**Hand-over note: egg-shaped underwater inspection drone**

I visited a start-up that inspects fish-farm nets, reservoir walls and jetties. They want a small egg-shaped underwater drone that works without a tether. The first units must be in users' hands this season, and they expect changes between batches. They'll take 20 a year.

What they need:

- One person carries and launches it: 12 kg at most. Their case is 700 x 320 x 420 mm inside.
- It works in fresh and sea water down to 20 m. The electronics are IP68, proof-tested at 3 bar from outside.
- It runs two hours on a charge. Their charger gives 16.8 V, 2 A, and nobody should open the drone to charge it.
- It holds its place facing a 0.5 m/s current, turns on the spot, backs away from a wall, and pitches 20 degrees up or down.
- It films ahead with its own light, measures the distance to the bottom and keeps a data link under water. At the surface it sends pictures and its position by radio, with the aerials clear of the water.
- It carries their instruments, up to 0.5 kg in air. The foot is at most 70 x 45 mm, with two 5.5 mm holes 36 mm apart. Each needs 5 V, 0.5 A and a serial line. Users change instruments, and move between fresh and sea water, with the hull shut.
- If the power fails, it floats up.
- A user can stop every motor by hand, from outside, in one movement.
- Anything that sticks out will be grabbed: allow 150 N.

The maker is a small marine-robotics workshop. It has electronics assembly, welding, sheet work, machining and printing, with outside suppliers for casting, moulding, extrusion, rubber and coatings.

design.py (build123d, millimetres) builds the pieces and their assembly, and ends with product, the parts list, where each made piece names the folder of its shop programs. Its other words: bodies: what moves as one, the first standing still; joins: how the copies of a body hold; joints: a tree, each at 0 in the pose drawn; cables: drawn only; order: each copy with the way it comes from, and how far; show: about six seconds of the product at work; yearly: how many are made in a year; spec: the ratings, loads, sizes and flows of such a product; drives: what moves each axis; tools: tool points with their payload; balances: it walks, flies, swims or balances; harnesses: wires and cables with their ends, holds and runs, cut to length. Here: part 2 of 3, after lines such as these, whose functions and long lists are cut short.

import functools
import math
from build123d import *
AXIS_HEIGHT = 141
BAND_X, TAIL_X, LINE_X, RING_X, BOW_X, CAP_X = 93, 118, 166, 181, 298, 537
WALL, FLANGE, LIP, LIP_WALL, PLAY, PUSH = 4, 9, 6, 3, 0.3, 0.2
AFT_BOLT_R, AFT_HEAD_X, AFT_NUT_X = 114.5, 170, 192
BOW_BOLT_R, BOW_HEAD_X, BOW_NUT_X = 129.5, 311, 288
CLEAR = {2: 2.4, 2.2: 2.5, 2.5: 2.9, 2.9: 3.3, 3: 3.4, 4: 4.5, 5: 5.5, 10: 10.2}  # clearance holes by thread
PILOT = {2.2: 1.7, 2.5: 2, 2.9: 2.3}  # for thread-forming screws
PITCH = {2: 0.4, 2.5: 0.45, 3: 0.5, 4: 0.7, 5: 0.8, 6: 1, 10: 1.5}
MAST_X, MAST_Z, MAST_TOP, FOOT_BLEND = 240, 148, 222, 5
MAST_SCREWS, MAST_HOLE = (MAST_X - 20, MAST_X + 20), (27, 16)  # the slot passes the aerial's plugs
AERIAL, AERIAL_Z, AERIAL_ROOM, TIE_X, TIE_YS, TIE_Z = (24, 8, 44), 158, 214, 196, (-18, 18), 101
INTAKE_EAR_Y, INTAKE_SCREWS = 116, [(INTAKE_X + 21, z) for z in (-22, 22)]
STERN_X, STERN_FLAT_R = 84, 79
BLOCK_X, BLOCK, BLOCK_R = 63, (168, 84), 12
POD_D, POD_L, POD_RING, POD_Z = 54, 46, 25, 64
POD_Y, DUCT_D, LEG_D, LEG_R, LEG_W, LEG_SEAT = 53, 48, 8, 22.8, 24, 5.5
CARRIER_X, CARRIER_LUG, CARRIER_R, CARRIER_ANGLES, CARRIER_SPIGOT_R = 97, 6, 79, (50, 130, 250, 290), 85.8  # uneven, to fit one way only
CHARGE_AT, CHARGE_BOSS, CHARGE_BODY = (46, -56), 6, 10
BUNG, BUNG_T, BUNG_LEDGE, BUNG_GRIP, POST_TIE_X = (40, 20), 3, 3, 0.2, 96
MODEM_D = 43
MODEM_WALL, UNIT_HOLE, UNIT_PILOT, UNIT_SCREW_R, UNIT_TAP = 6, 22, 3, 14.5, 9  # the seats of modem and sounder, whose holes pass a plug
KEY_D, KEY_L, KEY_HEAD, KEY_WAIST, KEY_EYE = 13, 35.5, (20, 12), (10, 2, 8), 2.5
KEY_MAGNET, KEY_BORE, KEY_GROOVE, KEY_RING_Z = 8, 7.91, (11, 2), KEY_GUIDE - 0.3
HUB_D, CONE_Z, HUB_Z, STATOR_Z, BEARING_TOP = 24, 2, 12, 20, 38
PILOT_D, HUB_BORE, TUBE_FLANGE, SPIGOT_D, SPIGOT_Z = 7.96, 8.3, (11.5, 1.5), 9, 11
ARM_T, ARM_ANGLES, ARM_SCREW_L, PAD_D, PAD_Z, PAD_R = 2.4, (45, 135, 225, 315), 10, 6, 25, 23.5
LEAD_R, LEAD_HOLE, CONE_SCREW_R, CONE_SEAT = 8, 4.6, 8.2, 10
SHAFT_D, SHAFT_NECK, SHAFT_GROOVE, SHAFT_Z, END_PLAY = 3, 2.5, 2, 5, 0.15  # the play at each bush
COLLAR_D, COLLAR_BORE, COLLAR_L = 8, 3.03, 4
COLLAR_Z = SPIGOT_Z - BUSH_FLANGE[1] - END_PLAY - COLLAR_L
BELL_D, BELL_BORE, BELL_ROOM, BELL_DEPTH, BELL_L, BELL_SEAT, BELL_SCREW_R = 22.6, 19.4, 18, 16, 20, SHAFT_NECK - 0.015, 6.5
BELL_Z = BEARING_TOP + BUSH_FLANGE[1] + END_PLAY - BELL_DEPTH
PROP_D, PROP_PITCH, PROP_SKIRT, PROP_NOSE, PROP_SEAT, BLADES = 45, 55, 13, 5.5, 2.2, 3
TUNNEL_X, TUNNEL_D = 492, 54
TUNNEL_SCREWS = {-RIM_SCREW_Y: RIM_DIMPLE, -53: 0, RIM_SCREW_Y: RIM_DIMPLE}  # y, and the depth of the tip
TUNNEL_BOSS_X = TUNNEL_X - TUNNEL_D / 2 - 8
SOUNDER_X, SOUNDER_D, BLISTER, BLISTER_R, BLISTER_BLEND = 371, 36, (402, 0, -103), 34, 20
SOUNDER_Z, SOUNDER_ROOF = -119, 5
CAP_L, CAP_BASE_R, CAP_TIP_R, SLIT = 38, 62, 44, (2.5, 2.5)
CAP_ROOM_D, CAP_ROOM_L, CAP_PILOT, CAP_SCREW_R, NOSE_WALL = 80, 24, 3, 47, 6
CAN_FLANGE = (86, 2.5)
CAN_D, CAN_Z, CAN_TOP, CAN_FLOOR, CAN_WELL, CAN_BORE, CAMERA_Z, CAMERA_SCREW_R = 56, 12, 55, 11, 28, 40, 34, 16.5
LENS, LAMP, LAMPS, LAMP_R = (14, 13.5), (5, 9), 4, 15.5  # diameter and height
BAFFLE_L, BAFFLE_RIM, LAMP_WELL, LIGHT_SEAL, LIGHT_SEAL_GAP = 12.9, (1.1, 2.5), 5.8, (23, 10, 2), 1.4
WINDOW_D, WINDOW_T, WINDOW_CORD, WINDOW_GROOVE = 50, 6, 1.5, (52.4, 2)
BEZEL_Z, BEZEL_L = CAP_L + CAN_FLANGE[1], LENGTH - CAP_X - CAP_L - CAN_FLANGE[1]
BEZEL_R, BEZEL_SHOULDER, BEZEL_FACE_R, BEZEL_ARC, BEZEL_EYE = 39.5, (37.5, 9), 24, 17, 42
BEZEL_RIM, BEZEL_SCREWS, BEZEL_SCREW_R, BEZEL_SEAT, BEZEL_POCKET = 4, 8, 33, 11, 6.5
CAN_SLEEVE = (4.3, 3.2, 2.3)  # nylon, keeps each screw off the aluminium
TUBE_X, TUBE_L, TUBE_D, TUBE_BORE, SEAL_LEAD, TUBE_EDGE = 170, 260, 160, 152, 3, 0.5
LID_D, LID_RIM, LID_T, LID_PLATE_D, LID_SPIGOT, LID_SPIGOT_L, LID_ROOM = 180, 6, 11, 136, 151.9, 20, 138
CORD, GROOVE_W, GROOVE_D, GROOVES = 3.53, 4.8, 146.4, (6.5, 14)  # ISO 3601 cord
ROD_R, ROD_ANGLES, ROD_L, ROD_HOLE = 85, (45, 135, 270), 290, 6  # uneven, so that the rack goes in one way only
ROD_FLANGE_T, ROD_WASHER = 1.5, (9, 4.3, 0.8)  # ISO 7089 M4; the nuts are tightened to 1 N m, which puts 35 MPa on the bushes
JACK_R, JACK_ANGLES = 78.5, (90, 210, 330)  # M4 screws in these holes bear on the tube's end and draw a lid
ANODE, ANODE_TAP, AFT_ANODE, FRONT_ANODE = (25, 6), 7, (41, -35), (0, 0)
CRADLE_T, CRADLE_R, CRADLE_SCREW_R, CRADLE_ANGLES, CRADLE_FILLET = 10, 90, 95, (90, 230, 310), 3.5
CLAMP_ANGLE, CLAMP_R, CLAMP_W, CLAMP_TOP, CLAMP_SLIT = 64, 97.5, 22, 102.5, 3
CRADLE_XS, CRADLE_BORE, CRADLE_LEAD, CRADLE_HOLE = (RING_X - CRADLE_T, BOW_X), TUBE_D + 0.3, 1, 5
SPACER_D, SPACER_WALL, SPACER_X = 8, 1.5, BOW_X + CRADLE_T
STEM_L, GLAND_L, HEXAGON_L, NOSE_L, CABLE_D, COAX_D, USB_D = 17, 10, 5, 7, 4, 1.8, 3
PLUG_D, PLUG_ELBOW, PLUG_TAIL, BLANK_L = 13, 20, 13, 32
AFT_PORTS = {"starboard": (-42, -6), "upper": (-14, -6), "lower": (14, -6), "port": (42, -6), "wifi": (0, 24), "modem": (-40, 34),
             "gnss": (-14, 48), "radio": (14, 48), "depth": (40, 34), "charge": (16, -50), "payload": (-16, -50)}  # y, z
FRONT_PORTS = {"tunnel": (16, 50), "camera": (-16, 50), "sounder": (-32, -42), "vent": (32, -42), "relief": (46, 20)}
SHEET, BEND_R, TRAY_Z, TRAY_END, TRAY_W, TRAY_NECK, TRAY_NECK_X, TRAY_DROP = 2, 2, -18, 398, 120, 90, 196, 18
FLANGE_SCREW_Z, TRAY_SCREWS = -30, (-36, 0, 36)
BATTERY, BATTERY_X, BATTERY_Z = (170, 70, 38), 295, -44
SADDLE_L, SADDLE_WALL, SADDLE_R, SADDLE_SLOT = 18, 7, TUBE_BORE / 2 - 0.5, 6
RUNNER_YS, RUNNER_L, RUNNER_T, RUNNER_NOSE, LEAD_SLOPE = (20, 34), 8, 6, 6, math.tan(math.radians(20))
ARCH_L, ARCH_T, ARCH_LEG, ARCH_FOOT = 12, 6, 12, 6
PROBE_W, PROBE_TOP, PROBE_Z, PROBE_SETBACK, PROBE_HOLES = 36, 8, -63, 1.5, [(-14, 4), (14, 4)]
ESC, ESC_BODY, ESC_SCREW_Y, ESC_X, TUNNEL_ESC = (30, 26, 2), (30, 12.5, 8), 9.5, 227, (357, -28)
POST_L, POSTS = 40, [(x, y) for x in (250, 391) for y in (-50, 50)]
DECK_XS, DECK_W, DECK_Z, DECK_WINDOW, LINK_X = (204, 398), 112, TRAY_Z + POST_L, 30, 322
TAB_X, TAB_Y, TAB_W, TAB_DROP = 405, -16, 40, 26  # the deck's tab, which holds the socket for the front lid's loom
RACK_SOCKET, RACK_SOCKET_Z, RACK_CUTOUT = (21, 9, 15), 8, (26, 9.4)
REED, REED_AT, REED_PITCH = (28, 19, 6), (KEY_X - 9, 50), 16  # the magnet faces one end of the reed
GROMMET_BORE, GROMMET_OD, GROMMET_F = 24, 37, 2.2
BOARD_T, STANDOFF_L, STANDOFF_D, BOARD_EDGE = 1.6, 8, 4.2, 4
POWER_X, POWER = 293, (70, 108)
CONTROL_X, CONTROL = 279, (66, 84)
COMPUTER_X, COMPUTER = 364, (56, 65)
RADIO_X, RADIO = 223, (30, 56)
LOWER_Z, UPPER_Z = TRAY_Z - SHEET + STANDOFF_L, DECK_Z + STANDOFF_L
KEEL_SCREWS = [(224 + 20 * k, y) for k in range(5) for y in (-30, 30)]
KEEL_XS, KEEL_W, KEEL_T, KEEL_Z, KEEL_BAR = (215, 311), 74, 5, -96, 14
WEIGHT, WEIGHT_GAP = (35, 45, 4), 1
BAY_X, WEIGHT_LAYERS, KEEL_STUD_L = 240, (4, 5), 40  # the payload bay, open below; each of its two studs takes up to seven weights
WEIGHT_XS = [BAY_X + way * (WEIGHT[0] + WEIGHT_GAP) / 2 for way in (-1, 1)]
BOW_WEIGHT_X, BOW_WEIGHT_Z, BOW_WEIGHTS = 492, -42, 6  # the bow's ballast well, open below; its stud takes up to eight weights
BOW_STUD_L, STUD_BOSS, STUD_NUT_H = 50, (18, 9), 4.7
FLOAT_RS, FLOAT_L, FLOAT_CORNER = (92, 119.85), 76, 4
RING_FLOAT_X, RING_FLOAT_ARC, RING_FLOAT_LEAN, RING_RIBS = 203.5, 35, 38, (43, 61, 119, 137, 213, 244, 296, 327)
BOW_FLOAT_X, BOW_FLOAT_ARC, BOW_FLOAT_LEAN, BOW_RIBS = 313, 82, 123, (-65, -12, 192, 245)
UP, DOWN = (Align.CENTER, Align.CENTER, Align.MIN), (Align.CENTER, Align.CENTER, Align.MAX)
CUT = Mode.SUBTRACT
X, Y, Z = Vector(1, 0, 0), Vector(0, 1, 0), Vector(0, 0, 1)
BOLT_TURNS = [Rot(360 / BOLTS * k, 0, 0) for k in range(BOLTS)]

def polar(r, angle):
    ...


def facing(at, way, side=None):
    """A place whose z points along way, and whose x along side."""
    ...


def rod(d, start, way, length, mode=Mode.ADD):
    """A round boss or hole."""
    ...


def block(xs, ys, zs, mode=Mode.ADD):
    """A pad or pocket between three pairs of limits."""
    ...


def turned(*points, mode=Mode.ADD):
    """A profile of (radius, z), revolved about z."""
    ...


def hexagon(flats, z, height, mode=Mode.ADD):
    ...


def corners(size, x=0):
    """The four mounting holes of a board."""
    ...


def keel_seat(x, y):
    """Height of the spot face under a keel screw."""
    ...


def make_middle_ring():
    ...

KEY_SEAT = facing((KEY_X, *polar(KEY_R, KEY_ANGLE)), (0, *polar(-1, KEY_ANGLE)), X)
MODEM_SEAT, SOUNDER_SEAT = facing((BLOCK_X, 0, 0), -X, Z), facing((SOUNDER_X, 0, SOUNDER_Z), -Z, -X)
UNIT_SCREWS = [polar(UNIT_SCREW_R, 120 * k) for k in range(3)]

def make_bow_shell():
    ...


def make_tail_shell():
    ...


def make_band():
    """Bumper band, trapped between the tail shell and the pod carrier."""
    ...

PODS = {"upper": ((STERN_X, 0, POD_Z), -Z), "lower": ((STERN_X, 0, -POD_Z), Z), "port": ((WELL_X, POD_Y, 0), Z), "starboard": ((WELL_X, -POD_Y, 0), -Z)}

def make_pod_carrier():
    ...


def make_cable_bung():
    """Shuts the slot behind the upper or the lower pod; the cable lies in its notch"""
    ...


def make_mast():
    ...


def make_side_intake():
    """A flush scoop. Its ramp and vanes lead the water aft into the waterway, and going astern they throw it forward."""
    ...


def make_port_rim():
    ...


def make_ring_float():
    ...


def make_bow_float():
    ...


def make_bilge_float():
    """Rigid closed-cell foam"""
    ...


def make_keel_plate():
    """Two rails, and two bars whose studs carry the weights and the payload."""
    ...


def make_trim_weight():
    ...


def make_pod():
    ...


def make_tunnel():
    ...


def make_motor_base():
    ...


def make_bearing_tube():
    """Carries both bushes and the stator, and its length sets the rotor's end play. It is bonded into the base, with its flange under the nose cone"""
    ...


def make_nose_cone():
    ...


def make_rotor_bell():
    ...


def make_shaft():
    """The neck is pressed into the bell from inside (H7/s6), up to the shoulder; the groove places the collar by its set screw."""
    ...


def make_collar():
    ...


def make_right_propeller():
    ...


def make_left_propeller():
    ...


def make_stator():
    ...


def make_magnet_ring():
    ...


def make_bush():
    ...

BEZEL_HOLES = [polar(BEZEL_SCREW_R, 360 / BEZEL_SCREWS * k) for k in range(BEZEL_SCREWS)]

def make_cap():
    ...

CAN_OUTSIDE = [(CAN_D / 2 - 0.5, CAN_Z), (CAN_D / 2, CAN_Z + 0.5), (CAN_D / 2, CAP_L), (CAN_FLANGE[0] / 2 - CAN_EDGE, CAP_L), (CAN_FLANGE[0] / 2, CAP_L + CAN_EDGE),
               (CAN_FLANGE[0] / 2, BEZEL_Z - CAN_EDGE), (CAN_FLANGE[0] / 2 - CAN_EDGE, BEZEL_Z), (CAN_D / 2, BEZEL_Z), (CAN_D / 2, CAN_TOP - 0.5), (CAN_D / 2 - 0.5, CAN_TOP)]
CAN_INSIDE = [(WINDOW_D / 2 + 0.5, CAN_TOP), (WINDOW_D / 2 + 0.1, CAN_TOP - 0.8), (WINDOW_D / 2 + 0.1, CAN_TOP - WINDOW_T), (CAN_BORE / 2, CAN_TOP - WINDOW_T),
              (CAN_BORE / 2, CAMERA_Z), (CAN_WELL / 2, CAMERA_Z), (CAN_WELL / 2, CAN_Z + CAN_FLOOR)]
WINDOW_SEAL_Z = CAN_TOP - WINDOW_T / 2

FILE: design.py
def make_camera_can():
    with BuildPart() as can:
        turned(*CAN_OUTSIDE, *CAN_INSIDE, (CLEAR[10] / 2, CAN_Z + CAN_FLOOR), (CLEAR[10] / 2, CAN_Z))
        with Locations((0, 0, WINDOW_SEAL_Z)):
            Cylinder(WINDOW_GROOVE[0] / 2, WINDOW_GROOVE[1], mode=CUT)
        with Locations(*BEZEL_HOLES):
            rod(CLEAR[4], (0, 0, CAP_L), Z, CAN_FLANGE[1], CUT)
        with PolarLocations(CAMERA_SCREW_R, 2, 45):
            rod(2, (0, 0, CAMERA_Z), -Z, 6, CUT)
    return can.part


BAFFLE_Z, LIGHT_SEAL_Z = CAMERA_Z + BOARD_T, CAN_TOP - WINDOW_T - LIGHT_SEAL_GAP


def make_lamp_baffle():
    """Stands on the rim of the camera's board and hides the can's bright bore. Each lamp lies in a well so deep that what the window reflects falls outside the lens"""
    r, lens, seal, seat = CAN_BORE / 2 - PLAY, LENS[0] / 2 + PLAY, LIGHT_SEAL[0] / 2 + PUSH, LIGHT_SEAL_Z - BAFFLE_Z
    rim, room = BAFFLE_RIM
    with BuildPart() as baffle:
        turned((r - rim, 0), (r - 0.3, 0), (r, 0.5), (r, BAFFLE_L), (seal, BAFFLE_L), (seal, seat), (lens, seat), (lens, room + 0.5), (lens + 0.5, room), (r - rim, room))
        with PolarLocations(LAMP_R, LAMPS):
            Hole(LAMP_WELL / 2)
    return baffle.part


def make_light_seal():
    """Self-adhesive black foam round the lens, which the window squeezes by 30%"""
    return sleeve(*LIGHT_SEAL, UP)


BEZEL_INSIDE = [(CAN_D / 2 + 0.6, 0), (CAN_D / 2 + 0.1, 0.5), (CAN_D / 2 + 0.1, CAN_TOP - BEZEL_Z + 0.1), (BEZEL_EYE / 2, CAN_TOP - BEZEL_Z + 0.1),
                (BEZEL_EYE / 2, BEZEL_L - 2), (BEZEL_EYE / 2 + 2, BEZEL_L)]


def make_bezel():
    with BuildPart() as bezel:
        with BuildSketch(Plane.XZ):
            with BuildLine():
                Polyline(BEZEL_SHOULDER, (BEZEL_R, BEZEL_RIM), (BEZEL_R, 0), *BEZEL_INSIDE, (BEZEL_FACE_R, BEZEL_L))
                RadiusArc((BEZEL_FACE_R, BEZEL_L), BEZEL_SHOULDER, BEZEL_ARC)
            make_face()
        revolve(axis=Axis.Z)
        with Locations(*BEZEL_HOLES):
            rod(CLEAR[3], (0, 0, 0), Z, BEZEL_L, CUT)
            rod(BEZEL_POCKET, (0, 0, BEZEL_SEAT), Z, BEZEL_L, CUT)
    return bezel.part


KEY_STEM = [(KEY_D / 2 - 0.8, KEY_L), (KEY_D / 2, KEY_L - 1.5), (KEY_D / 2, 0)]


def make_key():
    """A pull-out plug: the magnet in its tip closes the reed switch through the housing's wall, and an O-ring is its detent"""
    (head_d, h), (waist_d, near, far), (groove_d, groove_w) = KEY_HEAD, KEY_WAIST, KEY_GROOVE
    with BuildPart() as key:
        turned((0, -h), (head_d / 2, -h), (head_d / 2, 0), *KEY_STEM[::-1], (0, KEY_L))
        for d, low, high in ((waist_d, -far, -near), (groove_d, KEY_RING_Z - groove_w / 2, KEY_RING_Z + groove_w / 2)):
            turned((d / 2, low), (head_d, low), (head_d, high), (d / 2, high), mode=CUT)
        rod(KEY_BORE, (0, 0, KEY_L), -Z, KEY_MAGNET + 0.5, CUT)
        rod(KEY_EYE, (0, -head_d / 2, -(near + far) / 2), Y, head_d, CUT)
    return key.part


# ---------------------------------------------------------------- pressure housing

TUBE_MOUTH = [(TUBE_BORE / 2 + SEAL_LEAD * LEAD_SLOPE, 0), (TUBE_BORE / 2, SEAL_LEAD)]
TUBE_RIM = [(TUBE_D / 2 - TUBE_EDGE, 0), (TUBE_D / 2, 2 * TUBE_EDGE)]


def make_pressure_tube():
    end = [*TUBE_MOUTH[::-1], *TUBE_RIM]
    with BuildPart() as tube:
        turned(*end, *[(r, TUBE_L - z) for r, z in end[::-1]])
    return tube.part


LID_WET = [(LID_PLATE_D / 2 - 1, -LID_T), (LID_PLATE_D / 2, 1 - LID_T), (LID_PLATE_D / 2, -LID_RIM), (LID_D / 2 - 0.5, -LID_RIM), (LID_D / 2, 0.5 - LID_RIM)]
LID_DRY = [(LID_D / 2, -0.5), (LID_D / 2 - 0.5, 0), (LID_SPIGOT / 2, 0), (LID_SPIGOT / 2, LID_SPIGOT_L - 1.5), (LID_SPIGOT / 2 - 0.6, LID_SPIGOT_L)]
FRONT_HOLES = [(-y, z) for y, z in FRONT_PORTS.values()]


def lid(ports, anode, tapped=()):
    """z = 0 lies on the tube's end, and the spigot points to +z."""
    with BuildPart() as part:
        turned((0, -LID_T), *LID_WET, *LID_DRY, (LID_ROOM / 2, LID_SPIGOT_L), (LID_ROOM / 2, 0), (0, 0))
        for z in GROOVES:
            turned((GROOVE_D / 2, z - GROOVE_W / 2), (TUBE_D / 2, z - GROOVE_W / 2), (TUBE_D / 2, z + GROOVE_W / 2), (GROOVE_D / 2, z + GROOVE_W / 2), mode=CUT)
        for at in ports:
            rod(CLEAR[10], (*at, 0), -Z, LID_T, CUT)
        for a in ROD_ANGLES:
            rod(ROD_HOLE, (*polar(ROD_R, a), 0), -Z, LID_RIM, CUT)
        for a in JACK_ANGLES:
            rod(4, (*polar(JACK_R, a), 0), -Z, LID_RIM, CUT)
        rod(4, (*anode, -LID_T), Z, ANODE_TAP, CUT)
        for at in tapped:
            rod(3, (*at, 0), -Z, 7.5, CUT)
    return part.part


def make_rear_lid():
    return lid(AFT_PORTS.values(), AFT_ANODE, [(y, FLANGE_SCREW_Z) for y in TRAY_SCREWS])


def make_front_lid():
    return lid(FRONT_HOLES, FRONT_ANODE)


CRADLE_HOLES = [polar(CRADLE_SCREW_R, a) for a in CRADLE_ANGLES] + [polar(ROD_R, a) for a in ROD_ANGLES]


def cradle_outline():
    with BuildSketch() as outline:
        with Locations(Rot(0, 0, CLAMP_ANGLE)):
            Circle(CRADLE_R)
            RectangleRounded(CLAMP_TOP, CLAMP_W, 1, align=(Align.MIN, Align.CENTER))
        with Locations(*CRADLE_HOLES):
            Circle(8)
        fillet([v for v in outline.vertices() if abs(math.hypot(v.X, v.Y) - CRADLE_R) < 0.001], CRADLE_FILLET)
    return outline.sketch


def make_cradle():
    with BuildPart() as cradle:
        extrude(cradle_outline(), CRADLE_T)
        with Locations((0, 0, CRADLE_T)):
            CounterSinkHole(CRADLE_BORE / 2, CRADLE_BORE / 2 + CRADLE_LEAD, counter_sink_angle=90)
        with Locations(*CRADLE_HOLES):
            Hole(CRADLE_HOLE / 2)
        with Locations(Rot(0, 0, CLAMP_ANGLE)):
            block((0, CLAMP_TOP), (-CLAMP_SLIT / 2, CLAMP_SLIT / 2), (0, CRADLE_T), CUT)
            rod(CLEAR[4], (CLAMP_R, -CLAMP_W / 2, CRADLE_T / 2), Y, CLAMP_W, CUT)
    return cradle.part


def make_rod_spacer():
    """Keeps the housing from creeping aft in its clamps."""
    with BuildPart() as spacer:
        Cylinder(SPACER_D / 2, TUBE_X + TUBE_L - SPACER_X - PLAY, align=UP)
        Hole(SPACER_D / 2 - SPACER_WALL)
    return spacer.part


# ---------------------------------------------------------------- rack

ESC_PLACES = {**{name: Pos(ESC_X, AFT_PORTS[name][0], TRAY_Z) for name in PODS}, "tunnel": Pos(*TUNNEL_ESC, TRAY_Z) * Rot(0, 0, 180)}
ESC_SCREWS = [(p.position.X, p.position.Y + y) for p in ESC_PLACES.values() for y in (-ESC_SCREW_Y, ESC_SCREW_Y)]
TRAY_NUTS = ESC_SCREWS + POSTS
SADDLE_REACH = BATTERY[0] / 2 + SADDLE_WALL
SADDLE_SCREWS = [BATTERY_X + way * (SADDLE_REACH - SADDLE_L / 2) for way in (-1, 1)]


def make_tray():
    """z = 0 is the top face; the flanges hang down."""
    drop = FLANGE_SCREW_Z - TRAY_Z
    with BuildPart() as tray:
        with BuildSketch(Plane.YZ.offset(TRAY_NECK_X)):
            with Locations((0, -TRAY_DROP)):
                RectangleRounded(TRAY_W, 2 * TRAY_DROP, BEND_R + SHEET)
                RectangleRounded(TRAY_W - 2 * SHEET, 2 * (TRAY_DROP - SHEET), BEND_R, mode=CUT)
        extrude(amount=TRAY_END - TRAY_NECK_X)
        with BuildSketch(Plane.XZ):
            with Locations((TRAY_NECK_X, -TRAY_DROP)):
                RectangleRounded(2 * (TRAY_NECK_X - TUBE_X), 2 * TRAY_DROP, BEND_R + SHEET)
                RectangleRounded(2 * (TRAY_NECK_X - TUBE_X - SHEET), 2 * (TRAY_DROP - SHEET), BEND_R, mode=CUT)
                Rectangle(100, 100, align=(Align.MIN, Align.CENTER), mode=CUT)
        extrude(amount=TRAY_NECK / 2, both=True)
        split(bisect_by=Plane.XY.offset(-TRAY_DROP))
        with Locations(*TRAY_NUTS, *corners(POWER, POWER_X)):
            Hole(STANDOFF_D / 2, SHEET)
        for y in TRAY_SCREWS:
            rod(CLEAR[3], (TUBE_X, y, drop), X, SHEET, CUT)
        with BuildSketch(Plane.XZ):  # slots let the saddles close on the pack
            with Locations(*[(x, drop) for x in SADDLE_SCREWS]):
                SlotOverall(SADDLE_SLOT, CLEAR[3])
        extrude(amount=TRAY_W / 2, both=True, mode=CUT)
    return tray.part


DECK_STANDOFFS = corners(CONTROL, CONTROL_X) + corners(COMPUTER, COMPUTER_X) + corners(RADIO, RADIO_X)
REED_SCREWS = [(REED_AT[0] + way * REED_PITCH / 2, REED_AT[1]) for way in (-1, 1)]


def deck_plate():
    """The deck without its tab."""
    with BuildSketch() as plate:
        with Locations((sum(DECK_XS) / 2, 0)):
            RectangleRounded(DECK_XS[1] - DECK_XS[0], DECK_W, 6)
        with Locations((LINK_X, 0)):
            Circle(DECK_WINDOW / 2, mode=CUT)
        with Locations(*POSTS):
            Circle(CLEAR[3] / 2, mode=CUT)
        with Locations(*DECK_STANDOFFS, *REED_SCREWS):
            Circle(STANDOFF_D / 2, mode=CUT)
    return plate.sketch


def make_deck():
    reach = TAB_X - DECK_XS[1]
    with BuildPart() as deck:
        extrude(deck_plate(), SHEET)
        with BuildSketch(Plane.XZ.offset(-TAB_Y)):
            with Locations((DECK_XS[1], SHEET - TAB_DROP)):
                RectangleRounded(2 * reach, 2 * TAB_DROP, BEND_R + SHEET)
                RectangleRounded(2 * (reach - SHEET), 2 * (TAB_DROP - SHEET), BEND_R, mode=CUT)
                Rectangle(reach, TAB_DROP, align=Align.MIN, mode=Mode.INTERSECT)
        extrude(amount=TAB_W / 2, both=True)
        with Locations((TAB_X, TAB_Y, RACK_SOCKET_Z - DECK_Z)):
            Box(2 * SHEET, *RACK_CUTOUT, mode=CUT)
    return deck.part


def bore_lead_ins(z0, z1, nose=SEAL_LEAD):
    """Tapers both ends of what slides in the tube, so that no edge meets the sealing bore."""
    turned((0, z0), (SADDLE_R - nose * LEAD_SLOPE, z0), (SADDLE_R + LEAD_SLOPE, z0 + nose + 1), (SADDLE_R + LEAD_SLOPE, z1 - SEAL_LEAD - 1),
           (SADDLE_R - SEAL_LEAD * LEAD_SLOPE, z1), (0, z1), mode=Mode.INTERSECT)


ARCH_POSTS = POSTS[2:]


def make_rack_arch():
    """Stands on the front posts and bears on the top of the bore, as the saddle under it does on the floor: the rack is held every way up."""
    deck, y = DECK_Z + SHEET, ARCH_POSTS[1][1]
    with BuildPart() as arch:
        with BuildSketch(mode=Mode.PRIVATE) as opening:
            Circle(SADDLE_R - ARCH_T)
            Rectangle(2 * y - ARCH_LEG, TUBE_BORE, mode=Mode.INTERSECT)
            fillet(opening.vertices().group_by(Axis.Y)[-1], ARCH_LEG)
        with BuildSketch():
            Circle(SADDLE_R)
            with Locations((0, deck)):
                Rectangle(2 * y + ARCH_LEG, TUBE_BORE, align=(Align.CENTER, Align.MIN), mode=Mode.INTERSECT)
            add(opening.sketch, mode=CUT)
        extrude(amount=ARCH_L / 2, both=True)
        bore_lead_ins(-ARCH_L / 2, ARCH_L / 2)
        for side in (-1, 1):
            rod(CLEAR[3], (side * y, deck, 0), Y, ARCH_FOOT, CUT)
            rod(6.2, (side * y, deck + ARCH_FOOT, 0), Y, SADDLE_R, CUT)
    return arch.part


def make_battery_saddle():
    """Holds one end of the pack, and rides in the tube's bore; two runners go ahead of the leak probe. z = 0 is its outer face."""
    with BuildPart() as saddle:
        with BuildSketch():
            Circle(SADDLE_R)
            with Locations((0, TRAY_Z - SHEET)):
                RectangleRounded(TRAY_W - 2 * (SHEET + PUSH), 100, BEND_R + 1, align=(Align.CENTER, Align.MAX), mode=Mode.INTERSECT)
            with Locations((0, BATTERY_Z + 2)):
                RectangleRounded(BATTERY[1] - 8, 22, 4, mode=CUT)
        extrude(amount=SADDLE_L)
        with BuildSketch():
            Circle(SADDLE_R)
            Circle(SADDLE_R - RUNNER_T, mode=CUT)
            Rectangle(2 * RUNNER_YS[1], TUBE_BORE, align=(Align.CENTER, Align.MAX), mode=Mode.INTERSECT)
            Rectangle(2 * RUNNER_YS[0], 2 * TUBE_BORE, mode=CUT)
        extrude(amount=-RUNNER_L)
        bore_lead_ins(-RUNNER_L, SADDLE_L, RUNNER_NOSE)
        with Locations((0, BATTERY_Z, SADDLE_WALL)):
            Box(BATTERY[1] + 2 * PLAY, BATTERY[2] + 2 * PLAY, SADDLE_L, align=UP, mode=CUT)
        for side in (-1, 1):
            rod(PILOT[2.9], (side * TRAY_W / 2, FLANGE_SCREW_Z, SADDLE_L / 2), -X * side, 11, CUT)
        for u, v in PROBE_HOLES:
            rod(PILOT[2.2], (u, PROBE_Z + v, 0), Z, SADDLE_WALL - 1.2, CUT)
        block((-4, 4), (PROBE_Z + 1, BATTERY_Z), (0, 2), CUT)  # room for the pins of the probe's socket
        block((-5, 5), (-SADDLE_R, 2.5 - SADDLE_R), (0, SADDLE_L), CUT)  # lets water run to the probes
    return saddle.part


def bare_board(size):
    with BuildPart() as board:
        with BuildSketch():
            RectangleRounded(*size, 2)
            with Locations(*corners(size)):
                Circle(3.2 / 2, mode=CUT)
        extrude(amount=BOARD_T)
    return board.part


def make_power_board():
    return bare_board(POWER)


def make_control_board():
    return bare_board(CONTROL)


def make_leak_probe():
    """Its lower edge is set back from the saddle's, so that only nylon touches the tube."""
    with BuildPart() as board:
        with BuildSketch() as outline:
            with Locations((0, PROBE_TOP)):
                Rectangle(PROBE_W, 30, align=(Align.CENTER, Align.MAX))
            with Locations((0, -PROBE_Z)):
                Circle(SADDLE_R - PROBE_SETBACK, mode=Mode.INTERSECT)
            fillet(outline.vertices(), 2)
            with Locations(*PROBE_HOLES):
                Circle(2.7 / 2, mode=CUT)
        extrude(amount=BOARD_T)
    return board.part


# ---------------------------------------------------------------- bought units

def make_battery():
    with BuildPart() as pack:
        Box(*BATTERY)
        fillet(pack.edges().filter_by(Axis.X), 3)
    return pack.part


def make_speed_controller():
    with BuildPart() as esc:
        Box(*ESC, align=UP)
        with Locations((0, 0, ESC[2])):
            Box(*ESC_BODY, align=UP)
        with GridLocations(0, 2 * ESC_SCREW_Y, 1, 2):
            Hole(3.2 / 2)
    return esc.part


COMPUTER_SOCKETS = {"link": (-20, 18), "camera": (23, 8), "sounder": (23, -8)}
RADIO_SOCKETS = {"gnss": (0, -14), "radio": (0, 14), "link": (10, 0)}
WIFI_SOCKET, SOCKET_H = (-22, -14), 6


def make_computer():
    with BuildPart() as computer:
        add(bare_board(COMPUTER))
        with Locations((0, 0, BOARD_T)):
            for name, at in COMPUTER_SOCKETS.items():
                with Locations(at):
                    Box(5, 12 if name == "camera" else 10, SOCKET_H, align=UP)
            with Locations(WIFI_SOCKET):
                Cylinder(1, 1.2, align=UP)
            with Locations((0, -19)):  # processor under its heat sink
                Box(22, 20, 3, align=UP)
                with GridLocations(0, 4.5, 1, 5):
                    Box(22, 1.5, 8, align=UP)
            with Locations((8, 18)):  # memory card
                Box(15, 14, 2, align=UP)
    return computer.part


def make_radio():
    with BuildPart() as radio:
        add(bare_board(RADIO))
        with Locations((0, 0, BOARD_T)):
            with Locations(RADIO_SOCKETS["link"]):
                Box(5, 10, SOCKET_H, align=UP)
            with Locations(RADIO_SOCKETS["gnss"], RADIO_SOCKETS["radio"]):
                Cylinder(1, 1.2, align=UP)
            with Locations((-4, 0)):  # screening can
                Box(18, 16, 2.5, align=UP)
    return radio.part


def make_aerial():
    with BuildPart() as aerial:
        Box(*AERIAL, align=UP)
    return aerial.part


def make_camera():
    with BuildPart() as camera:
        Cylinder(CAN_BORE / 2 - 0.5, BOARD_T, align=UP)
        Cylinder(LENS[0] / 2, LENS[1], align=UP)
        with PolarLocations(LAMP_R, LAMPS):
            Cylinder(LAMP[0] / 2, LAMP[1], align=UP)
        with PolarLocations(CAMERA_SCREW_R, 2, 45):
            Hole(2.2 / 2)
    return camera.part


def bulkhead_fitting(top_d, height, bore=0):
    """An M10 stem under a hexagon that holds a face seal."""
    with BuildPart() as fitting:
        hexagon(17, 0, HEXAGON_L)
        Cylinder(top_d / 2, height, align=UP)
        turned((0, 0), (0, -STEM_L), (4.2, -STEM_L), (5, 0.8 - STEM_L), (5, 0))
        turned((5.3, 0), (7.3, 0), (7.3, 1.15), (5.3, 1.15), mode=CUT)
        if bore:
            Hole(bore / 2)
    return fitting.part


def make_charge_socket():
    """Goes in from inside the hull, so that its cable passes neither hole nor nut."""
    with BuildPart() as socket:
        hexagon(17, -HEXAGON_L, HEXAGON_L)
        rod(10, (0, 0, -CHARGE_BODY), Z, CHARGE_BODY + CHARGE_BOSS + HEXAGON_L + NOSE_L)
    return socket.part


def make_wet_plug():
    """A locking sleeve, and an elbow that is moulded onto the cable."""
    with BuildPart() as plug:
        Cylinder(5, PLUG_ELBOW + 5, align=UP)
        fillet(plug.edges().group_by(Axis.Z)[-1], 1)
        add(pin(PLUG_D, 14))
        rod(7, (0, 0, PLUG_ELBOW), X, PLUG_TAIL)
        rod(10, (0, 0, 0), Z, NOSE_L + 1, CUT)
    return plug.part


def make_blanking_plug():
    with BuildPart() as plug:
        add(pin(PLUG_D, BLANK_L))
        rod(10, (0, 0, 0), Z, NOSE_L + 1, CUT)
    return plug.part


def unit_foot():
    """The pilot and the tapped holes of the modem or the sounder."""
    with Locations((0, 0, -UNIT_PILOT)):
        add(pin(UNIT_HOLE - 2 * PUSH, UNIT_PILOT + 1))
    with Locations(*UNIT_SCREWS):
        rod(3, (0, 0, 0), Z, UNIT_TAP, CUT)


def make_modem():
    with BuildPart() as modem:
        Cylinder(MODEM_D / 2, BLOCK_X, align=UP)
        fillet(modem.edges().group_by(Axis.Z)[-1], MODEM_D / 2 - 3)
        unit_foot()
    return modem.part


def make_sounder():
    height = AXIS_HEIGHT + SOUNDER_Z
    with BuildPart() as sounder:
        with BuildSketch(Plane.XZ):
            with BuildLine():
                Polyline((0, height), (0, 0), (SOUNDER_D / 2, 0), (SOUNDER_D / 2, height - 7))
                TangentArc((0, height), (SOUNDER_D / 2, height - 7), tangent=(1, 0))
            make_face()
        revolve(axis=Axis.Z)
        unit_foot()
    return sounder.part


def make_reed_switch():
    """A flat pack; the origin lies between the holes of its flange."""
    length, width, height = REED
    with BuildPart() as reed:
        block((-length / 2, length / 2), (-4, width - 4), (0, height))
        block((-length / 2, length / 2), (-4, 6), (height / 2, height), CUT)
        with GridLocations(REED_PITCH, 0, 2, 1):
            Hole(3.2 / 2)
    return reed.part


def make_rack_socket():
    """Its flange lies on the panel at z = 0, and two sprung ears catch behind."""
    width, height, depth = RACK_SOCKET
    ear = RACK_CUTOUT[0] / 2 - 0.1
    with BuildPart() as socket:
        Box(width, height, depth, align=DOWN)
        Box(RACK_CUTOUT[0] + 4, RACK_CUTOUT[1] + 2, 2, align=UP)
        for turn in (0, 180):
            with BuildSketch(Plane.XZ.rotated((0, 0, turn))):
                Polygon((width / 2, -depth), (ear, -depth), (ear, -SHEET - 3), (ear + 0.6, -SHEET - 0.1), (ear, -SHEET - 0.1), (ear, -0.5), (ear - 0.9, -0.5),
                        (ear - 0.9, 2 - depth), (width / 2, 2 - depth), align=None)
            extrude(amount=2.5, both=True)
    return socket.part


def make_rod_bush():
    with BuildPart() as bush:
        turned((2.15, 0.5 - LID_RIM), (ROD_HOLE / 2 - 0.1, 0.5 - LID_RIM), (ROD_HOLE / 2 - 0.1, 0), (4.5, 0), (4.5, ROD_FLANGE_T), (2.15, ROD_FLANGE_T))
    return bush.part


def make_grommet():
    with BuildPart() as grommet:
        with Locations((0, 0, GROMMET_F / 2), (0, 0, -SHEET - GROMMET_F / 2)):
            Cylinder(GROMMET_OD / 2, GROMMET_F)
        fillet(grommet.edges(), 0.4 * GROMMET_F)
        with Locations((0, 0, -SHEET / 2)):
            Cylinder(DECK_WINDOW / 2, SHEET)  # the groove that the panel sits in
        with Locations((0, 0, GROMMET_F)):
            Cylinder(GROMMET_BORE / 2, SHEET + 2 * GROMMET_F, align=DOWN, mode=CUT)
        rims = grommet.edges().filter_by(GeomType.CIRCLE).filter_by(lambda e: abs(e.radius - GROMMET_BORE / 2) < 0.01).sort_by(Axis.Z)
        fillet(rims, 0.2 * GROMMET_F)
    return grommet.part


def make_deck_post():
    with BuildPart() as post:
        hexagon(5.5, 0, POST_L)
        rod(3, (0, 0, 0), -Z, 6)
        rod(3, (0, 0, POST_L), -Z, 6, CUT)
    return post.part


# ---------------------------------------------------------------- standard parts

CAP_HEADS = {2: (3.8, 1.5), 3: (5.5, 2.5), 4: (7, 3), 5: (8.5, 4)}  # ISO 4762: head, key
PAN_HEADS = {2.2: (4.2, 1.8), 2.9: (5.5, 2.4)}  # head, height


def cap_screw(d, length):
    head, key = CAP_HEADS[d]
    with BuildPart() as screw:
        turned((0, -length), (0.38 * d, -length), (d / 2, 0.12 * d - length), (d / 2, 0), (head / 2, 0), (head / 2, 0.9 * d), (head / 2 - 0.1 * d, d), (0, d))
        hexagon(key, 0.45 * d, d, CUT)
    return screw.part


def m5_button_screw(length):
    """ISO 7380."""
    with BuildPart() as screw:
        turned((0, -length), (1.9, -length), (2.5, 0.6 - length), (2.5, 0), (4.75, 0), (4.75, 0.4), (4.3, 1.1), (1.9, 2.75), (0, 2.75))
        hexagon(3, 0.7, 3, CUT)
    return screw.part


def tapping_screw(d, length):
    head, high = PAN_HEADS[d]
    with BuildPart() as screw:
        turned((0, -length), (0.1 * d, -length), (d / 2, 0.8 * d - length), (d / 2, 0), (head / 2, 0), (head / 2, 0.6 * high), (head / 3, high), (0, high))
        with Locations(Pos(0, 0, high), Pos(0, 0, high) * Rot(0, 0, 90)):
            Box(head / 2, 0.6, high, mode=CUT)
    return screw.part


def make_arm_screw():
    with BuildPart() as screw:
        turned((0, -ARM_SCREW_L), (0.8, -ARM_SCREW_L), (1.25, 0.6 - ARM_SCREW_L), (1.25, -1.25), (2.5, 0), (0, 0))
        hexagon(2, -1, 1, CUT)
    return screw.part


def set_screw(d, length):
    with BuildPart() as screw:
        Cylinder(d / 2, length, align=DOWN)
        chamfer(screw.edges().group_by(Axis.Z)[0], 0.12 * d)
        hexagon(d / 2, -0.4 * d, d, CUT)
    return screw.part


def nut(d, flats, height, collar=0):
    with BuildPart() as part:
        hexagon(flats, 0, height)
        if collar:
            Cylinder(flats / 2 - 0.2, height + collar, align=UP)
        Hole(d / 2)
    return part.part


def make_clinch_nut():
    with BuildPart() as part:
        turned((1.5, -0.9), (STANDOFF_D / 2, -0.9), (STANDOFF_D / 2, 0), (3.15, 0), (3.15, 1.5), (1.5, 1.5))
    return part.part


def sleeve(outer, bore, length, align):
    with BuildPart() as part:
        Cylinder(outer / 2, length, align=align)
        Hole(bore / 2)
    return part.part


def pin(d, length, align=UP):
    with BuildPart() as part:
        Cylinder(d / 2, length, align=align)
        chamfer(part.edges().filter_by(GeomType.CIRCLE), 0.3)
    return part.part


def o_ring(bore, cord):
    with BuildPart() as ring:
        Torus((bore + cord) / 2, cord / 2)
    return ring.part


# ---------------------------------------------------------------- places

HULL = Pos(0, 0, AXIS_HEIGHT)


def on(at, way=Z, side=None):
    """A place in the hull's frame."""
    return HULL * facing(at, way, side)


THRUSTERS = {**{name: on(at, -X, side) for name, (at, side) in PODS.items()}, "tunnel": on((TUNNEL_X, PAD_Z, 0), -Y, -Z)}
RIGHT_HANDED, LEFT_HANDED = ("upper", "port", "tunnel"), ("lower", "starboard")
POD_LEGS = [(name, leg) for name in PODS for leg in (LEG_R, -LEG_R)]
ARM_SCREWS = [facing((*polar(POD_D / 2 - 0.2, a), PAD_Z), (*polar(1, a), 0)) for a in ARM_ANGLES]
NOSE = on((CAP_X, 0, 0), X, Y) * Rot(0, 0, 45)
REAR_LID, FRONT_LID = on((TUBE_X, 0, 0), X, Y), on((TUBE_X + TUBE_L, 0, 0), -X, -Y)
ROD_ENDS = [place * facing((*polar(ROD_R, a), -LID_RIM), -Z) for place in (REAR_LID, FRONT_LID) for a in ROD_ANGLES]

PORTS = {**{name: on((TUBE_X - LID_T, *at), -X, Y) for name, at in AFT_PORTS.items()},
         **{name: on((TUBE_X + TUBE_L + LID_T, *at), X, Y) for name, at in FRONT_PORTS.items()}, "can": on((CAP_X + CAN_Z, 0, 0), -X, Y)}
COAX_PORTS = ("gnss", "radio", "wifi")
POWER_PORTS, SIGNAL_PORTS = (*THRUSTERS, "charge"), ("modem", "camera", "sounder", "payload")
PLUGGED = {"Power plug": POWER_PORTS, "Signal plug": SIGNAL_PORTS[:-1], "Coax plug": COAX_PORTS}
PLUG_EXITS = {"upper": 240, "lower": 60, "port": 60, "starboard": 240, "tunnel": 0, "charge": 240, "modem": 90, "camera": 180, "sounder": 180, "gnss": 90, "radio": 90, "wifi": 90}
PLUGS = {name: PORTS[name] * Pos(0, 0, HEXAGON_L) * Rot(0, 0, angle if name in FRONT_PORTS else -angle) for name, angle in PLUG_EXITS.items()}
CHARGE = on((STERN_X + CHARGE_BOSS, *CHARGE_AT), -X, Z)
BUNGS = [on((STERN_X + WALL - BUNG_T, 0, way * POD_Z), X, -Y * way) for way in (1, -1)]
ANODES = [place * facing((*at, -LID_T), -Z) for place, at in ((REAR_LID, AFT_ANODE), (FRONT_LID, FRONT_ANODE))]
KEY, MODEM, SOUNDER = HULL * KEY_SEAT, HULL * MODEM_SEAT, HULL * SOUNDER_SEAT
RACK_PANEL = on((TAB_X, TAB_Y, RACK_SOCKET_Z), X, Y)
KEEL_STACKS, BOW_STACK = [on((x, 0, KEEL_Z), -Z, X) for x in WEIGHT_XS], on((BOW_WEIGHT_X, 0, BOW_WEIGHT_Z), -Z, Y)
STACKS = [*zip(KEEL_STACKS, WEIGHT_LAYERS), (BOW_STACK, BOW_WEIGHTS)]
SIDES = [HULL, HULL * Rot(180, 0, 0)]
CRADLES = [on((CRADLE_XS[0], 0, 0), X, Y), on((CRADLE_XS[1] + CRADLE_T, 0, 0), -X, -Y)]  # the lead-ins face each other
CLAMPS = [place * Rot(0, 0, CLAMP_ANGLE) * facing((CLAMP_R, CLAMP_W / 2, CRADLE_T / 2), Y, Z) for place in CRADLES]
CRADLE_LUGS = [on((x, *polar(CRADLE_SCREW_R, a)), way) for x, way in ((RING_X, -X), (BOW_X, X)) for a in CRADLE_ANGLES]
CARRIER_LUGS = [on((CARRIER_X, *polar(CARRIER_R, a)), X) for a in CARRIER_ANGLES]
SADDLES = [on((BATTERY_X - SADDLE_REACH, 0, 0), X, Y), on((BATTERY_X + SADDLE_REACH, 0, 0), -X, -Y)]
PROBES = [place * Pos(0, PROBE_Z, 0) * Rot(0, 180, 0) for place in SADDLES]
STANDOFFS = [on((*at, TRAY_Z - SHEET)) for at in corners(POWER, POWER_X)] + [on((*at, DECK_Z)) for at in DECK_STANDOFFS]

if __name__ == "__main__":
    thrusters = list(THRUSTERS.values())
    intake, rim, ring_float, bow_float, weight, cradle = make_side_intake(), make_port_rim(), make_ring_float(), make_bow_float(), make_trim_weight(), make_cradle()
    pod, base, cone, bell, collar, right, left = make_pod(), make_motor_base(), make_nose_cone(), make_rotor_bell(), make_collar(), make_right_propeller(), make_left_propeller()
    stator, magnets, bearing_tube, bush, shaft, arm_screw = make_stator(), make_magnet_ring(), make_bearing_tube(), make_bush(), make_shaft(), make_arm_screw()
    saddle, probe, esc, post, standoff = make_battery_saddle(), make_leak_probe(), make_speed_controller(), make_deck_post(), sleeve(STANDOFF_D, 3, STANDOFF_L, UP)
    lid_socket, plug, blank, bung, bilge_float = bulkhead_fitting(10, HEXAGON_L + NOSE_L), make_wet_plug(), make_blanking_plug(), make_cable_bung(), make_bilge_float()
    port_seal, lid_seal, tie_rod, spacer = o_ring(11, 1.5), o_ring(146.05, CORD), pin(4, ROD_L, DOWN), make_rod_spacer()
    m2x6, m3x6, m3x8, m3x12, m3x20 = (cap_screw(*size) for size in ((2, 6), (3, 6), (3, 8), (3, 12), (3, 20)))
    m4x12, m4x16, m4x20, m4x30, m4x40, m5x30 = (cap_screw(*size) for size in ((4, 12), (4, 16), (4, 20), (4, 30), (4, 40), (5, 30)))
    keel_stud, rod_washer = m5_button_screw(KEEL_STUD_L), sleeve(*ROD_WASHER, UP)
    small_tapper, tapper, m2_set, m4_set = tapping_screw(2.2, 6.5), tapping_screw(2.9, 9.5), set_screw(2, 3), set_screw(4, 10)
    clinch_nut, m4_nut, m5_nut, m10_nut = make_clinch_nut(), nut(4, 7, 3.2, 1.8), nut(5, 8, 4.7, 1.5), nut(10, 16, 5)
    rod_bush, can_sleeve, anode = make_rod_bush(), sleeve(*CAN_SLEEVE, UP), sleeve(ANODE[0], CLEAR[4], ANODE[1], UP)
    m3_insert, m4_insert, m4_short_insert = (sleeve(*size, DOWN) for size in ((4, 3, 6), (5, 4, 8), (5, 4, 6)))
    assembly = Compound(children=[
        HULL * make_middle_ring(),  # Middle ring-1
        HULL * make_bow_shell(),  # Bow shell-1
        HULL * make_tail_shell(),  # Tail shell-1
        HULL * make_band(),  # Band-1
        HULL * make_pod_carrier(),  # Pod carrier-1
        *[HULL * turn * facing((AFT_HEAD_X, AFT_BOLT_R, 0), -X) * m5x30 for turn in BOLT_TURNS],  # Shell screw
        *[HULL * turn * facing((BOW_HEAD_X, BOW_BOLT_R, 0), X) * m5x30 for turn in BOLT_TURNS],  # Shell screw
        *[HULL * turn * facing((AFT_NUT_X, AFT_BOLT_R, 0), X, Y) * m5_nut for turn in BOLT_TURNS],  # Shell nut
        *[HULL * turn * facing((BOW_NUT_X, BOW_BOLT_R, 0), -X, Y) * m5_nut for turn in BOLT_TURNS],  # Shell nut
        *[place * m4_insert for place in CARRIER_LUGS],  # Carrier insert
        *[place * Pos(0, 0, CARRIER_LUG) * m4x12 for place in CARRIER_LUGS],  # Carrier screw
        HULL * make_mast(),  # Mast-1
        on((MAST_X, 0, AERIAL_Z)) * make_aerial(),  # Aerial-1
        *[on((x, 0, MAST_Z), -Z) * m4_insert for x in MAST_SCREWS],  # Mast insert
        *[on((x, 0, MAST_Z - 13), -Z) * m4x20 for x in MAST_SCREWS],  # Mast screw
        *[side * intake for side in SIDES],  # Side intake
        *[side * facing((x, INTAKE_EAR_Y - 3, z), -Y) * tapper for side in SIDES for x, z in INTAKE_SCREWS],  # Intake screw
        on((0, 0, KEEL_Z)) * make_keel_plate(),  # Keel plate-1
        *[on((x, y, keel_seat(x, y)), -Z) * m4x40 for x, y in KEEL_SCREWS],  # Keel screw
        *[on((x, 0, KEEL_Z + KEEL_T)) * keel_stud for x in WEIGHT_XS],  # Weight screw
        on((BOW_WEIGHT_X, 0, BOW_WEIGHT_Z + STUD_BOSS[1])) * m5_button_screw(BOW_STUD_L),  # Bow weight screw-1
        on((BOW_WEIGHT_X, 0, BOW_WEIGHT_Z), Z, X) * nut(5, 8, STUD_NUT_H),  # Stud nut-1
        *[place * Pos(0, 0, k * WEIGHT[2]) * weight for place, layers in STACKS for k in range(layers)],  # Trim weight
        *[place * Pos(0, 0, layers * WEIGHT[2]) * m5_nut for place, layers in STACKS],  # Weight nut
        *[place * bilge_float for place in (on((RING_FLOAT_X, 0, 0), X, Y), on((RING_FLOAT_X + FLOAT_L, 0, 0), -X, -Y))],  # Bilge float
        *[on((RING_FLOAT_X, 0, 0), X, Y) * Rot(0, 0, way * RING_FLOAT_LEAN) * ring_float for way in (-1, 1)],  # Ring float
        *[on((BOW_FLOAT_X, 0, 0), X, Y) * Rot(0, 0, way * BOW_FLOAT_LEAN) * bow_float for way in (-1, 1)],  # Bow float
        *[THRUSTERS[name] * pod for name in PODS],  # Pod
        *[THRUSTERS[name] * facing((leg, 0, 0), -Z) * m3_insert for name, leg in POD_LEGS],  # Pod insert
        *[THRUSTERS[name] * facing((leg, 0, -LEG_SEAT), -Z) * m3x12 for name, leg in POD_LEGS],  # Pod screw
        *[place * bung for place in BUNGS],  # Cable bung
        *[place * base for place in thrusters],  # Motor base
        *[place * bearing_tube for place in thrusters],  # Bearing tube
        *[place * end * bush for place in thrusters for end in (facing((0, 0, SPIGOT_Z), -Z), Pos(0, 0, BEARING_TOP))],  # Bush
        *[place * Pos(0, 0, STATOR_Z) * stator for place in thrusters],  # Stator
        *[place * Pos(0, 0, BELL_Z) * bell for place in thrusters],  # Rotor bell
        *[place * Pos(0, 0, BELL_Z) * magnets for place in thrusters],  # Magnet ring
        *[place * shaft for place in thrusters],  # Shaft
        *[place * Pos(0, 0, COLLAR_Z) * collar for place in thrusters],  # Collar
        *[place * facing((SHAFT_NECK / 2 + 3, 0, COLLAR_Z + COLLAR_L / 2), X) * m2_set for place in thrusters],  # Collar screw
        *[THRUSTERS[name] * Pos(0, 0, BELL_Z + BELL_L) * right for name in RIGHT_HANDED],  # Right propeller
        *[THRUSTERS[name] * Pos(0, 0, BELL_Z + BELL_L) * left for name in LEFT_HANDED],  # Left propeller
        *[place * Pos(x, 0, BELL_Z + BELL_L + PROP_SEAT) * m2x6 for place in thrusters for x in (-BELL_SCREW_R, BELL_SCREW_R)],  # Propeller screw
        *[place * cone for place in thrusters],  # Nose cone
        *[place * facing((0, y, CONE_SEAT), -Z) * small_tapper for place in thrusters for y in (-CONE_SCREW_R, CONE_SCREW_R)],  # Cone screw
        *[place * seat * arm_screw for place in thrusters for seat in ARM_SCREWS],  # Arm screw
        THRUSTERS["tunnel"] * Pos(0, 0, PAD_Z) * make_tunnel(),  # Tunnel-1
        *[side * rim for side in SIDES],  # Port rim
        *[on((TUNNEL_BOSS_X, y, 0), -X) * m4_short_insert for y in TUNNEL_SCREWS],  # Tunnel insert
        *[on((TUNNEL_X - TUNNEL_D / 2 + depth - 10, y, 0), -X) * m4_set for y, depth in TUNNEL_SCREWS.items()],  # Tunnel screw
        MODEM * make_modem(),  # Acoustic modem-1
        SOUNDER * make_sounder(),  # Echo sounder-1
        *[MODEM * facing((*at, -MODEM_WALL), -Z) * m3x12 for at in UNIT_SCREWS],  # Modem screw
        *[SOUNDER * facing((*at, -SOUNDER_ROOF), -Z) * m3x12 for at in UNIT_SCREWS],  # Sounder screw
        KEY * make_key(),  # Key-1
        KEY * Pos(0, 0, KEY_L - KEY_MAGNET) * pin(KEY_MAGNET, KEY_MAGNET),  # Key magnet-1
        KEY * Pos(0, 0, KEY_RING_Z) * o_ring(KEY_GROOVE[0], 1.5),  # Detent ring-1
        CHARGE * make_charge_socket(),  # Charge socket-1
        CHARGE * Pos(0, 0, CHARGE_BOSS) * m10_nut,  # Charge nut-1
        *[place * Pos(0, 0, HEXAGON_L) * blank for place in (CHARGE * Pos(0, 0, CHARGE_BOSS), PORTS["payload"])],  # Blanking plug
        NOSE * make_cap(),  # Cap-1
        *[NOSE * facing((*polar(CAP_SCREW_R, 90 * k), -NOSE_WALL), -Z) * m3x12 for k in range(4)],  # Cap screw
        NOSE * make_camera_can(),  # Camera can-1
        NOSE * Pos(0, 0, CAMERA_Z) * make_camera(),  # Camera-1
        *[NOSE * Pos(*polar(CAMERA_SCREW_R, a), CAMERA_Z + BOARD_T) * m2x6 for a in (45, 225)],  # Camera screw
        NOSE * Pos(0, 0, BAFFLE_Z) * make_lamp_baffle(),  # Lamp baffle-1
        NOSE * Pos(0, 0, LIGHT_SEAL_Z) * make_light_seal(),  # Light seal-1
        NOSE * Pos(0, 0, WINDOW_SEAL_Z) * o_ring(49.5, WINDOW_CORD),  # Window seal-1
        NOSE * Pos(0, 0, CAN_TOP - WINDOW_T) * pin(WINDOW_D, WINDOW_T),  # Window-1
        NOSE * Pos(0, 0, BEZEL_Z) * make_bezel(),  # Bezel-1
        *[NOSE * Pos(*at, CAP_L) * can_sleeve for at in BEZEL_HOLES],  # Can sleeve
        *[NOSE * Pos(*at, BEZEL_Z + BEZEL_SEAT) * m3x20 for at in BEZEL_HOLES],  # Bezel screw
        *[place * cradle for place in CRADLES],  # Cradle
        *[place * m4_insert for place in CRADLE_LUGS],  # Cradle insert
        *[place * Pos(0, 0, CRADLE_T) * m4x16 for place in CRADLE_LUGS],  # Cradle screw
        *[place * m4x30 for place in CLAMPS],  # Clamp screw
        *[place * facing((0, 0, -CLAMP_W), -Z, X) * m4_nut for place in CLAMPS],  # Clamp nut
        REAR_LID * make_pressure_tube(),  # Pressure tube-1
        REAR_LID * make_rear_lid(),  # Rear lid-1
        FRONT_LID * make_front_lid(),  # Front lid-1
        *[place * Pos(0, 0, z) * lid_seal for place in (REAR_LID, FRONT_LID) for z in GROOVES],  # Lid seal
        *[on((TUBE_X + (TUBE_L + ROD_L) / 2, *polar(ROD_R, a)), X) * tie_rod for a in ROD_ANGLES],  # Tie rod
        *[on((SPACER_X, *polar(ROD_R, a)), X) * spacer for a in ROD_ANGLES],  # Rod spacer
        *[place * rod_bush for place in ROD_ENDS],  # Rod bush
        *[place * Pos(0, 0, ROD_FLANGE_T) * rod_washer for place in ROD_ENDS],  # Rod washer
        *[place * Pos(0, 0, ROD_FLANGE_T + ROD_WASHER[2]) * m4_nut for place in ROD_ENDS],  # Rod nut
        *[PORTS[name] * lid_socket for name in POWER_PORTS],  # Power socket
        *[PORTS[name] * lid_socket for name in SIGNAL_PORTS],  # Signal socket
        *[PORTS[name] * lid_socket for name in COAX_PORTS],  # Coax socket
        *[PLUGS[name] * plug for name in PLUGGED["Power plug"]],  # Power plug
        *[PLUGS[name] * plug for name in PLUGGED["Signal plug"]],  # Signal plug
        *[PLUGS[name] * plug for name in PLUGGED["Coax plug"]],  # Coax plug
        PORTS["can"] * bulkhead_fitting(10, GLAND_L, CABLE_D),  # Penetrator-1
        PORTS["depth"] * bulkhead_fitting(8, 8),  # Depth sensor-1
        PORTS["vent"] * bulkhead_fitting(14, 14),  # Vent plug-1
        PORTS["relief"] * bulkhead_fitting(16, 18),  # Relief valve-1
        *[place * anode for place in ANODES],  # Anode
        *[place * Pos(0, 0, ANODE[1]) * m4x12 for place in ANODES],  # Anode screw
        *[place * Pos(0, 0, 0.575) * port_seal for place in PORTS.values()],  # Port seal
        *[place * facing((0, 0, -LID_T), -Z, X) * m10_nut for place in PORTS.values()],  # Port nut
        on((0, 0, TRAY_Z)) * make_tray(),  # Tray-1
        *[on((*at, TRAY_Z - SHEET), -Z) * clinch_nut for at in TRAY_NUTS],  # Tray nut
        *[on((TUBE_X + SHEET, y, FLANGE_SCREW_Z), X) * m3x8 for y in TRAY_SCREWS],  # Tray screw
        on((BATTERY_X, 0, BATTERY_Z)) * make_battery(),  # Battery-1
        *[place * saddle for place in SADDLES],  # Battery saddle
        *[on((x, side * TRAY_W / 2, FLANGE_SCREW_Z), Y * side) * tapper for side in (-1, 1) for x in SADDLE_SCREWS],  # Saddle screw
        *[place * probe for place in PROBES],  # Leak probe
        *[place * Pos(*at, BOARD_T) * small_tapper for place in PROBES for at in PROBE_HOLES],  # Probe screw
        *[HULL * place * esc for place in ESC_PLACES.values()],  # Speed controller
        *[on((*at, TRAY_Z + ESC[2])) * m3x6 for at in ESC_SCREWS],  # Controller screw
        *[on((*at, TRAY_Z)) * post for at in POSTS],  # Deck post
        on((0, 0, DECK_Z)) * make_deck(),  # Deck-1
        on((LINK_X, 0, DECK_Z + SHEET)) * make_grommet(),  # Grommet-1
        RACK_PANEL * make_rack_socket(),  # Rack socket-1
        *[on((*at, DECK_Z), -Z) * clinch_nut for at in REED_SCREWS],  # Deck nut
        on((*REED_AT, DECK_Z + SHEET)) * make_reed_switch(),  # Reed switch-1
        *[on((*at, DECK_Z + SHEET + REED[2] / 2)) * m3x8 for at in REED_SCREWS],  # Reed screw
        *[on((*at, DECK_Z + SHEET)) * m3x6 for at in POSTS if at not in ARCH_POSTS],  # Deck screw
        on((ARCH_POSTS[0][0], 0, 0), X, Y) * make_rack_arch(),  # Rack arch-1
        *[on((*at, DECK_Z + SHEET + ARCH_FOOT)) * m3x12 for at in ARCH_POSTS],  # Arch screw
        *[place * standoff for place in STANDOFFS],  # Standoff
        on((POWER_X, 0, LOWER_Z)) * make_power_board(),  # Power board-1
        on((CONTROL_X, 0, UPPER_Z)) * make_control_board(),  # Control board-1
        on((COMPUTER_X, 0, UPPER_Z)) * make_computer(),  # Computer-1
        on((RADIO_X, 0, UPPER_Z)) * make_radio(),  # Radio-1
        *[place * Pos(0, 0, STANDOFF_L + BOARD_T) * m3x6 for place in STANDOFFS],  # Board screw
    ])

# ---------------------------------------------------------------- pieces

WHITE, DARK, BLACK = "#f1efec paint", "#3a3d44 paint", "black plastic"


def made(material, finish, *names):
    return {name: {"folder": name.lower().replace(" ", "_"), "material": material, "finish": finish} for name in names}


def stainless(standard, *names):
    return {name: {"bought": standard, "material": "stainless steel 316", "finish": "stainless steel"} for name in names}


def unit(bought, material, finish, grams, *threads):
    return {"bought": bought, "material": material, "finish": finish, "grams": grams, **({"threads": list(threads)} if threads else {})}


def thread(d, start, end, male=True, pitch=None, at=(0, 0)):
    return {"male": male, "d": d, "pitch": pitch or PITCH[d], "from": [*at, start], "to": [*at, end]}


STEM, SOCKET_NOSE, SLEEVE = thread(10, 0, -STEM_L), thread(10, HEXAGON_L, HEXAGON_L + NOSE_L, pitch=1), thread(10, 0, NOSE_L + 1, False, 1)
UNIT_THREADS = [thread(3, 0, UNIT_TAP, False, at=at) for at in UNIT_SCREWS]
MOTOR = "frameless outer-rotor brushless motor 1614, 12 poles, potted for flooded use, 350 KV, 14.8 V 2.5 A, with PUR cable"
PIECES = {
    **made("PA12", WHITE, "Middle ring", "Bow shell", "Tail shell", "Pod carrier", "Pod"),
    **made("PA12", DARK, "Band", "Mast", "Side intake"),
    **made("PA12", "grey paint", "Port rim"),
    **made("PA12", BLACK, "Motor base", "Nose cone", "Right propeller", "Left propeller", "Tunnel", "Battery saddle", "Rack arch", "Lamp baffle"),
    **made("acetal (POM)", BLACK, "Cap", "Bezel", "Cradle", "Key"),
    **made("PVC", "dark grey plastic", "Rod spacer"),
    **made("foam", "yellow plastic", "Ring float", "Bilge float", "Bow float"),
    **made("foam", "black rubber", "Light seal"),
    **made("rubber EPDM", "black rubber", "Cable bung"),
    **made("aluminium 6061-T6", "black anodised", "Pressure tube", "Rear lid", "Front lid"),
    **made("aluminium 6061-T6", "aluminium", "Camera can"),
    **made("aluminium 5052-H32", "aluminium", "Tray", "Deck"),
    **made("stainless steel 316", "stainless steel", "Keel plate", "Trim weight", "Bearing tube", "Shaft", "Collar"),
    **made("stainless steel 430", "black paint", "Rotor bell"),
    **made("FR4", "green", "Power board", "Control board", "Leak probe"),
    "Stator": unit(MOTOR, "epoxy on copper and steel", BLACK, 17),
    "Magnet ring": unit(MOTOR, "neodymium", "dark grey plastic", 8),
    "Bush": unit("flanged plain bush 3 x 4.5 x 5, flange 7.5, plastic", "bearing plastic", "dark grey plastic", 0.09),
    "Speed controller": unit("reversible sensorless brushless speed controller 17 V 10 A, on a heat spreader", "aluminium", "blue plastic", 14),
    "Battery": unit("lithium-ion battery pack 4S 14.8 V 10 Ah, with 25 A protection, balancer and its own thermistor cut-out for charge and discharge", "lithium cells", "blue plastic", 950),
    "Computer": unit("single-board computer 56 x 65, 5 V 3 W, USB and two UARTs on JST PH, Wi-Fi on U.FL", "FR4", "green plastic", 38),
    "Radio": unit("GNSS receiver and 868 MHz radio module 30 x 56, 5 V 1 W, UART", "FR4", "green plastic", 14),
    "Aerial": unit("potted GNSS, 868 MHz and 2.4 GHz antenna, with three RG178 leads", "epoxy", BLACK, 16),
    "Camera": unit("USB camera module 39 mm with four 5 mm LED lamps, 5 V 2 W", "FR4", BLACK, 14),
    "Window": unit("polished acrylic window 50 x 6", "acrylic", "clear", 14),
    "Acoustic modem": unit("potted acoustic modem 43 mm, 5 V 1.5 W, UART, three M3 inserts", "polyurethane", "#33363c plastic", 125, *UNIT_THREADS),
    "Echo sounder": unit("potted echo sounder 36 mm, 500 kHz, 5 V 0.5 W, UART, three M3 inserts", "polyurethane", BLACK, 38, *UNIT_THREADS),
    "Reed switch": unit("flat-pack reed switch 28 x 19 x 6, normally open, 10 to 15 AT, 30 V 0.5 A, with leads", "PA6", BLACK, 4),
    "Rack socket": unit("Micro-Fit 2x6 panel socket with snap ears, 5 A a pin, with leads", "PA6", BLACK, 3),
    "Penetrator": unit("compression cable penetrator M10 for 4 mm cable, 10 bar", "aluminium", "red anodised", 6, STEM),
    "Power socket": unit("potted underwater bulkhead socket, M8 insert, 3 pins, 30 V 4 A, 10 bar, M10 stem, with leads", "aluminium", "red anodised", 8, STEM, SOCKET_NOSE),
    "Signal socket": unit("potted underwater bulkhead socket, M8 insert, 5 pins, 30 V 3 A, 10 bar, M10 stem, with leads", "aluminium", "blue anodised", 8, STEM, SOCKET_NOSE),
    "Coax socket": unit("potted underwater bulkhead socket, SMA insert, 10 bar, M10 stem, with U.FL lead", "aluminium", "black anodised", 8, STEM, SOCKET_NOSE),
    **{name: unit(f"angled underwater plug moulded onto its cable, {insert}, O-ring and locking sleeve, 10 bar mated", "polyurethane", BLACK, 5, SLEEVE)
       for name, insert in zip(PLUGGED, ("M8 insert, 3 pins, 30 V 4 A", "M8 insert, 5 pins, 30 V 3 A", "SMA insert"))},
    "Blanking plug": unit("underwater blanking plug, O-ring and locking sleeve, 10 bar", "polyurethane", BLACK, 5, SLEEVE),
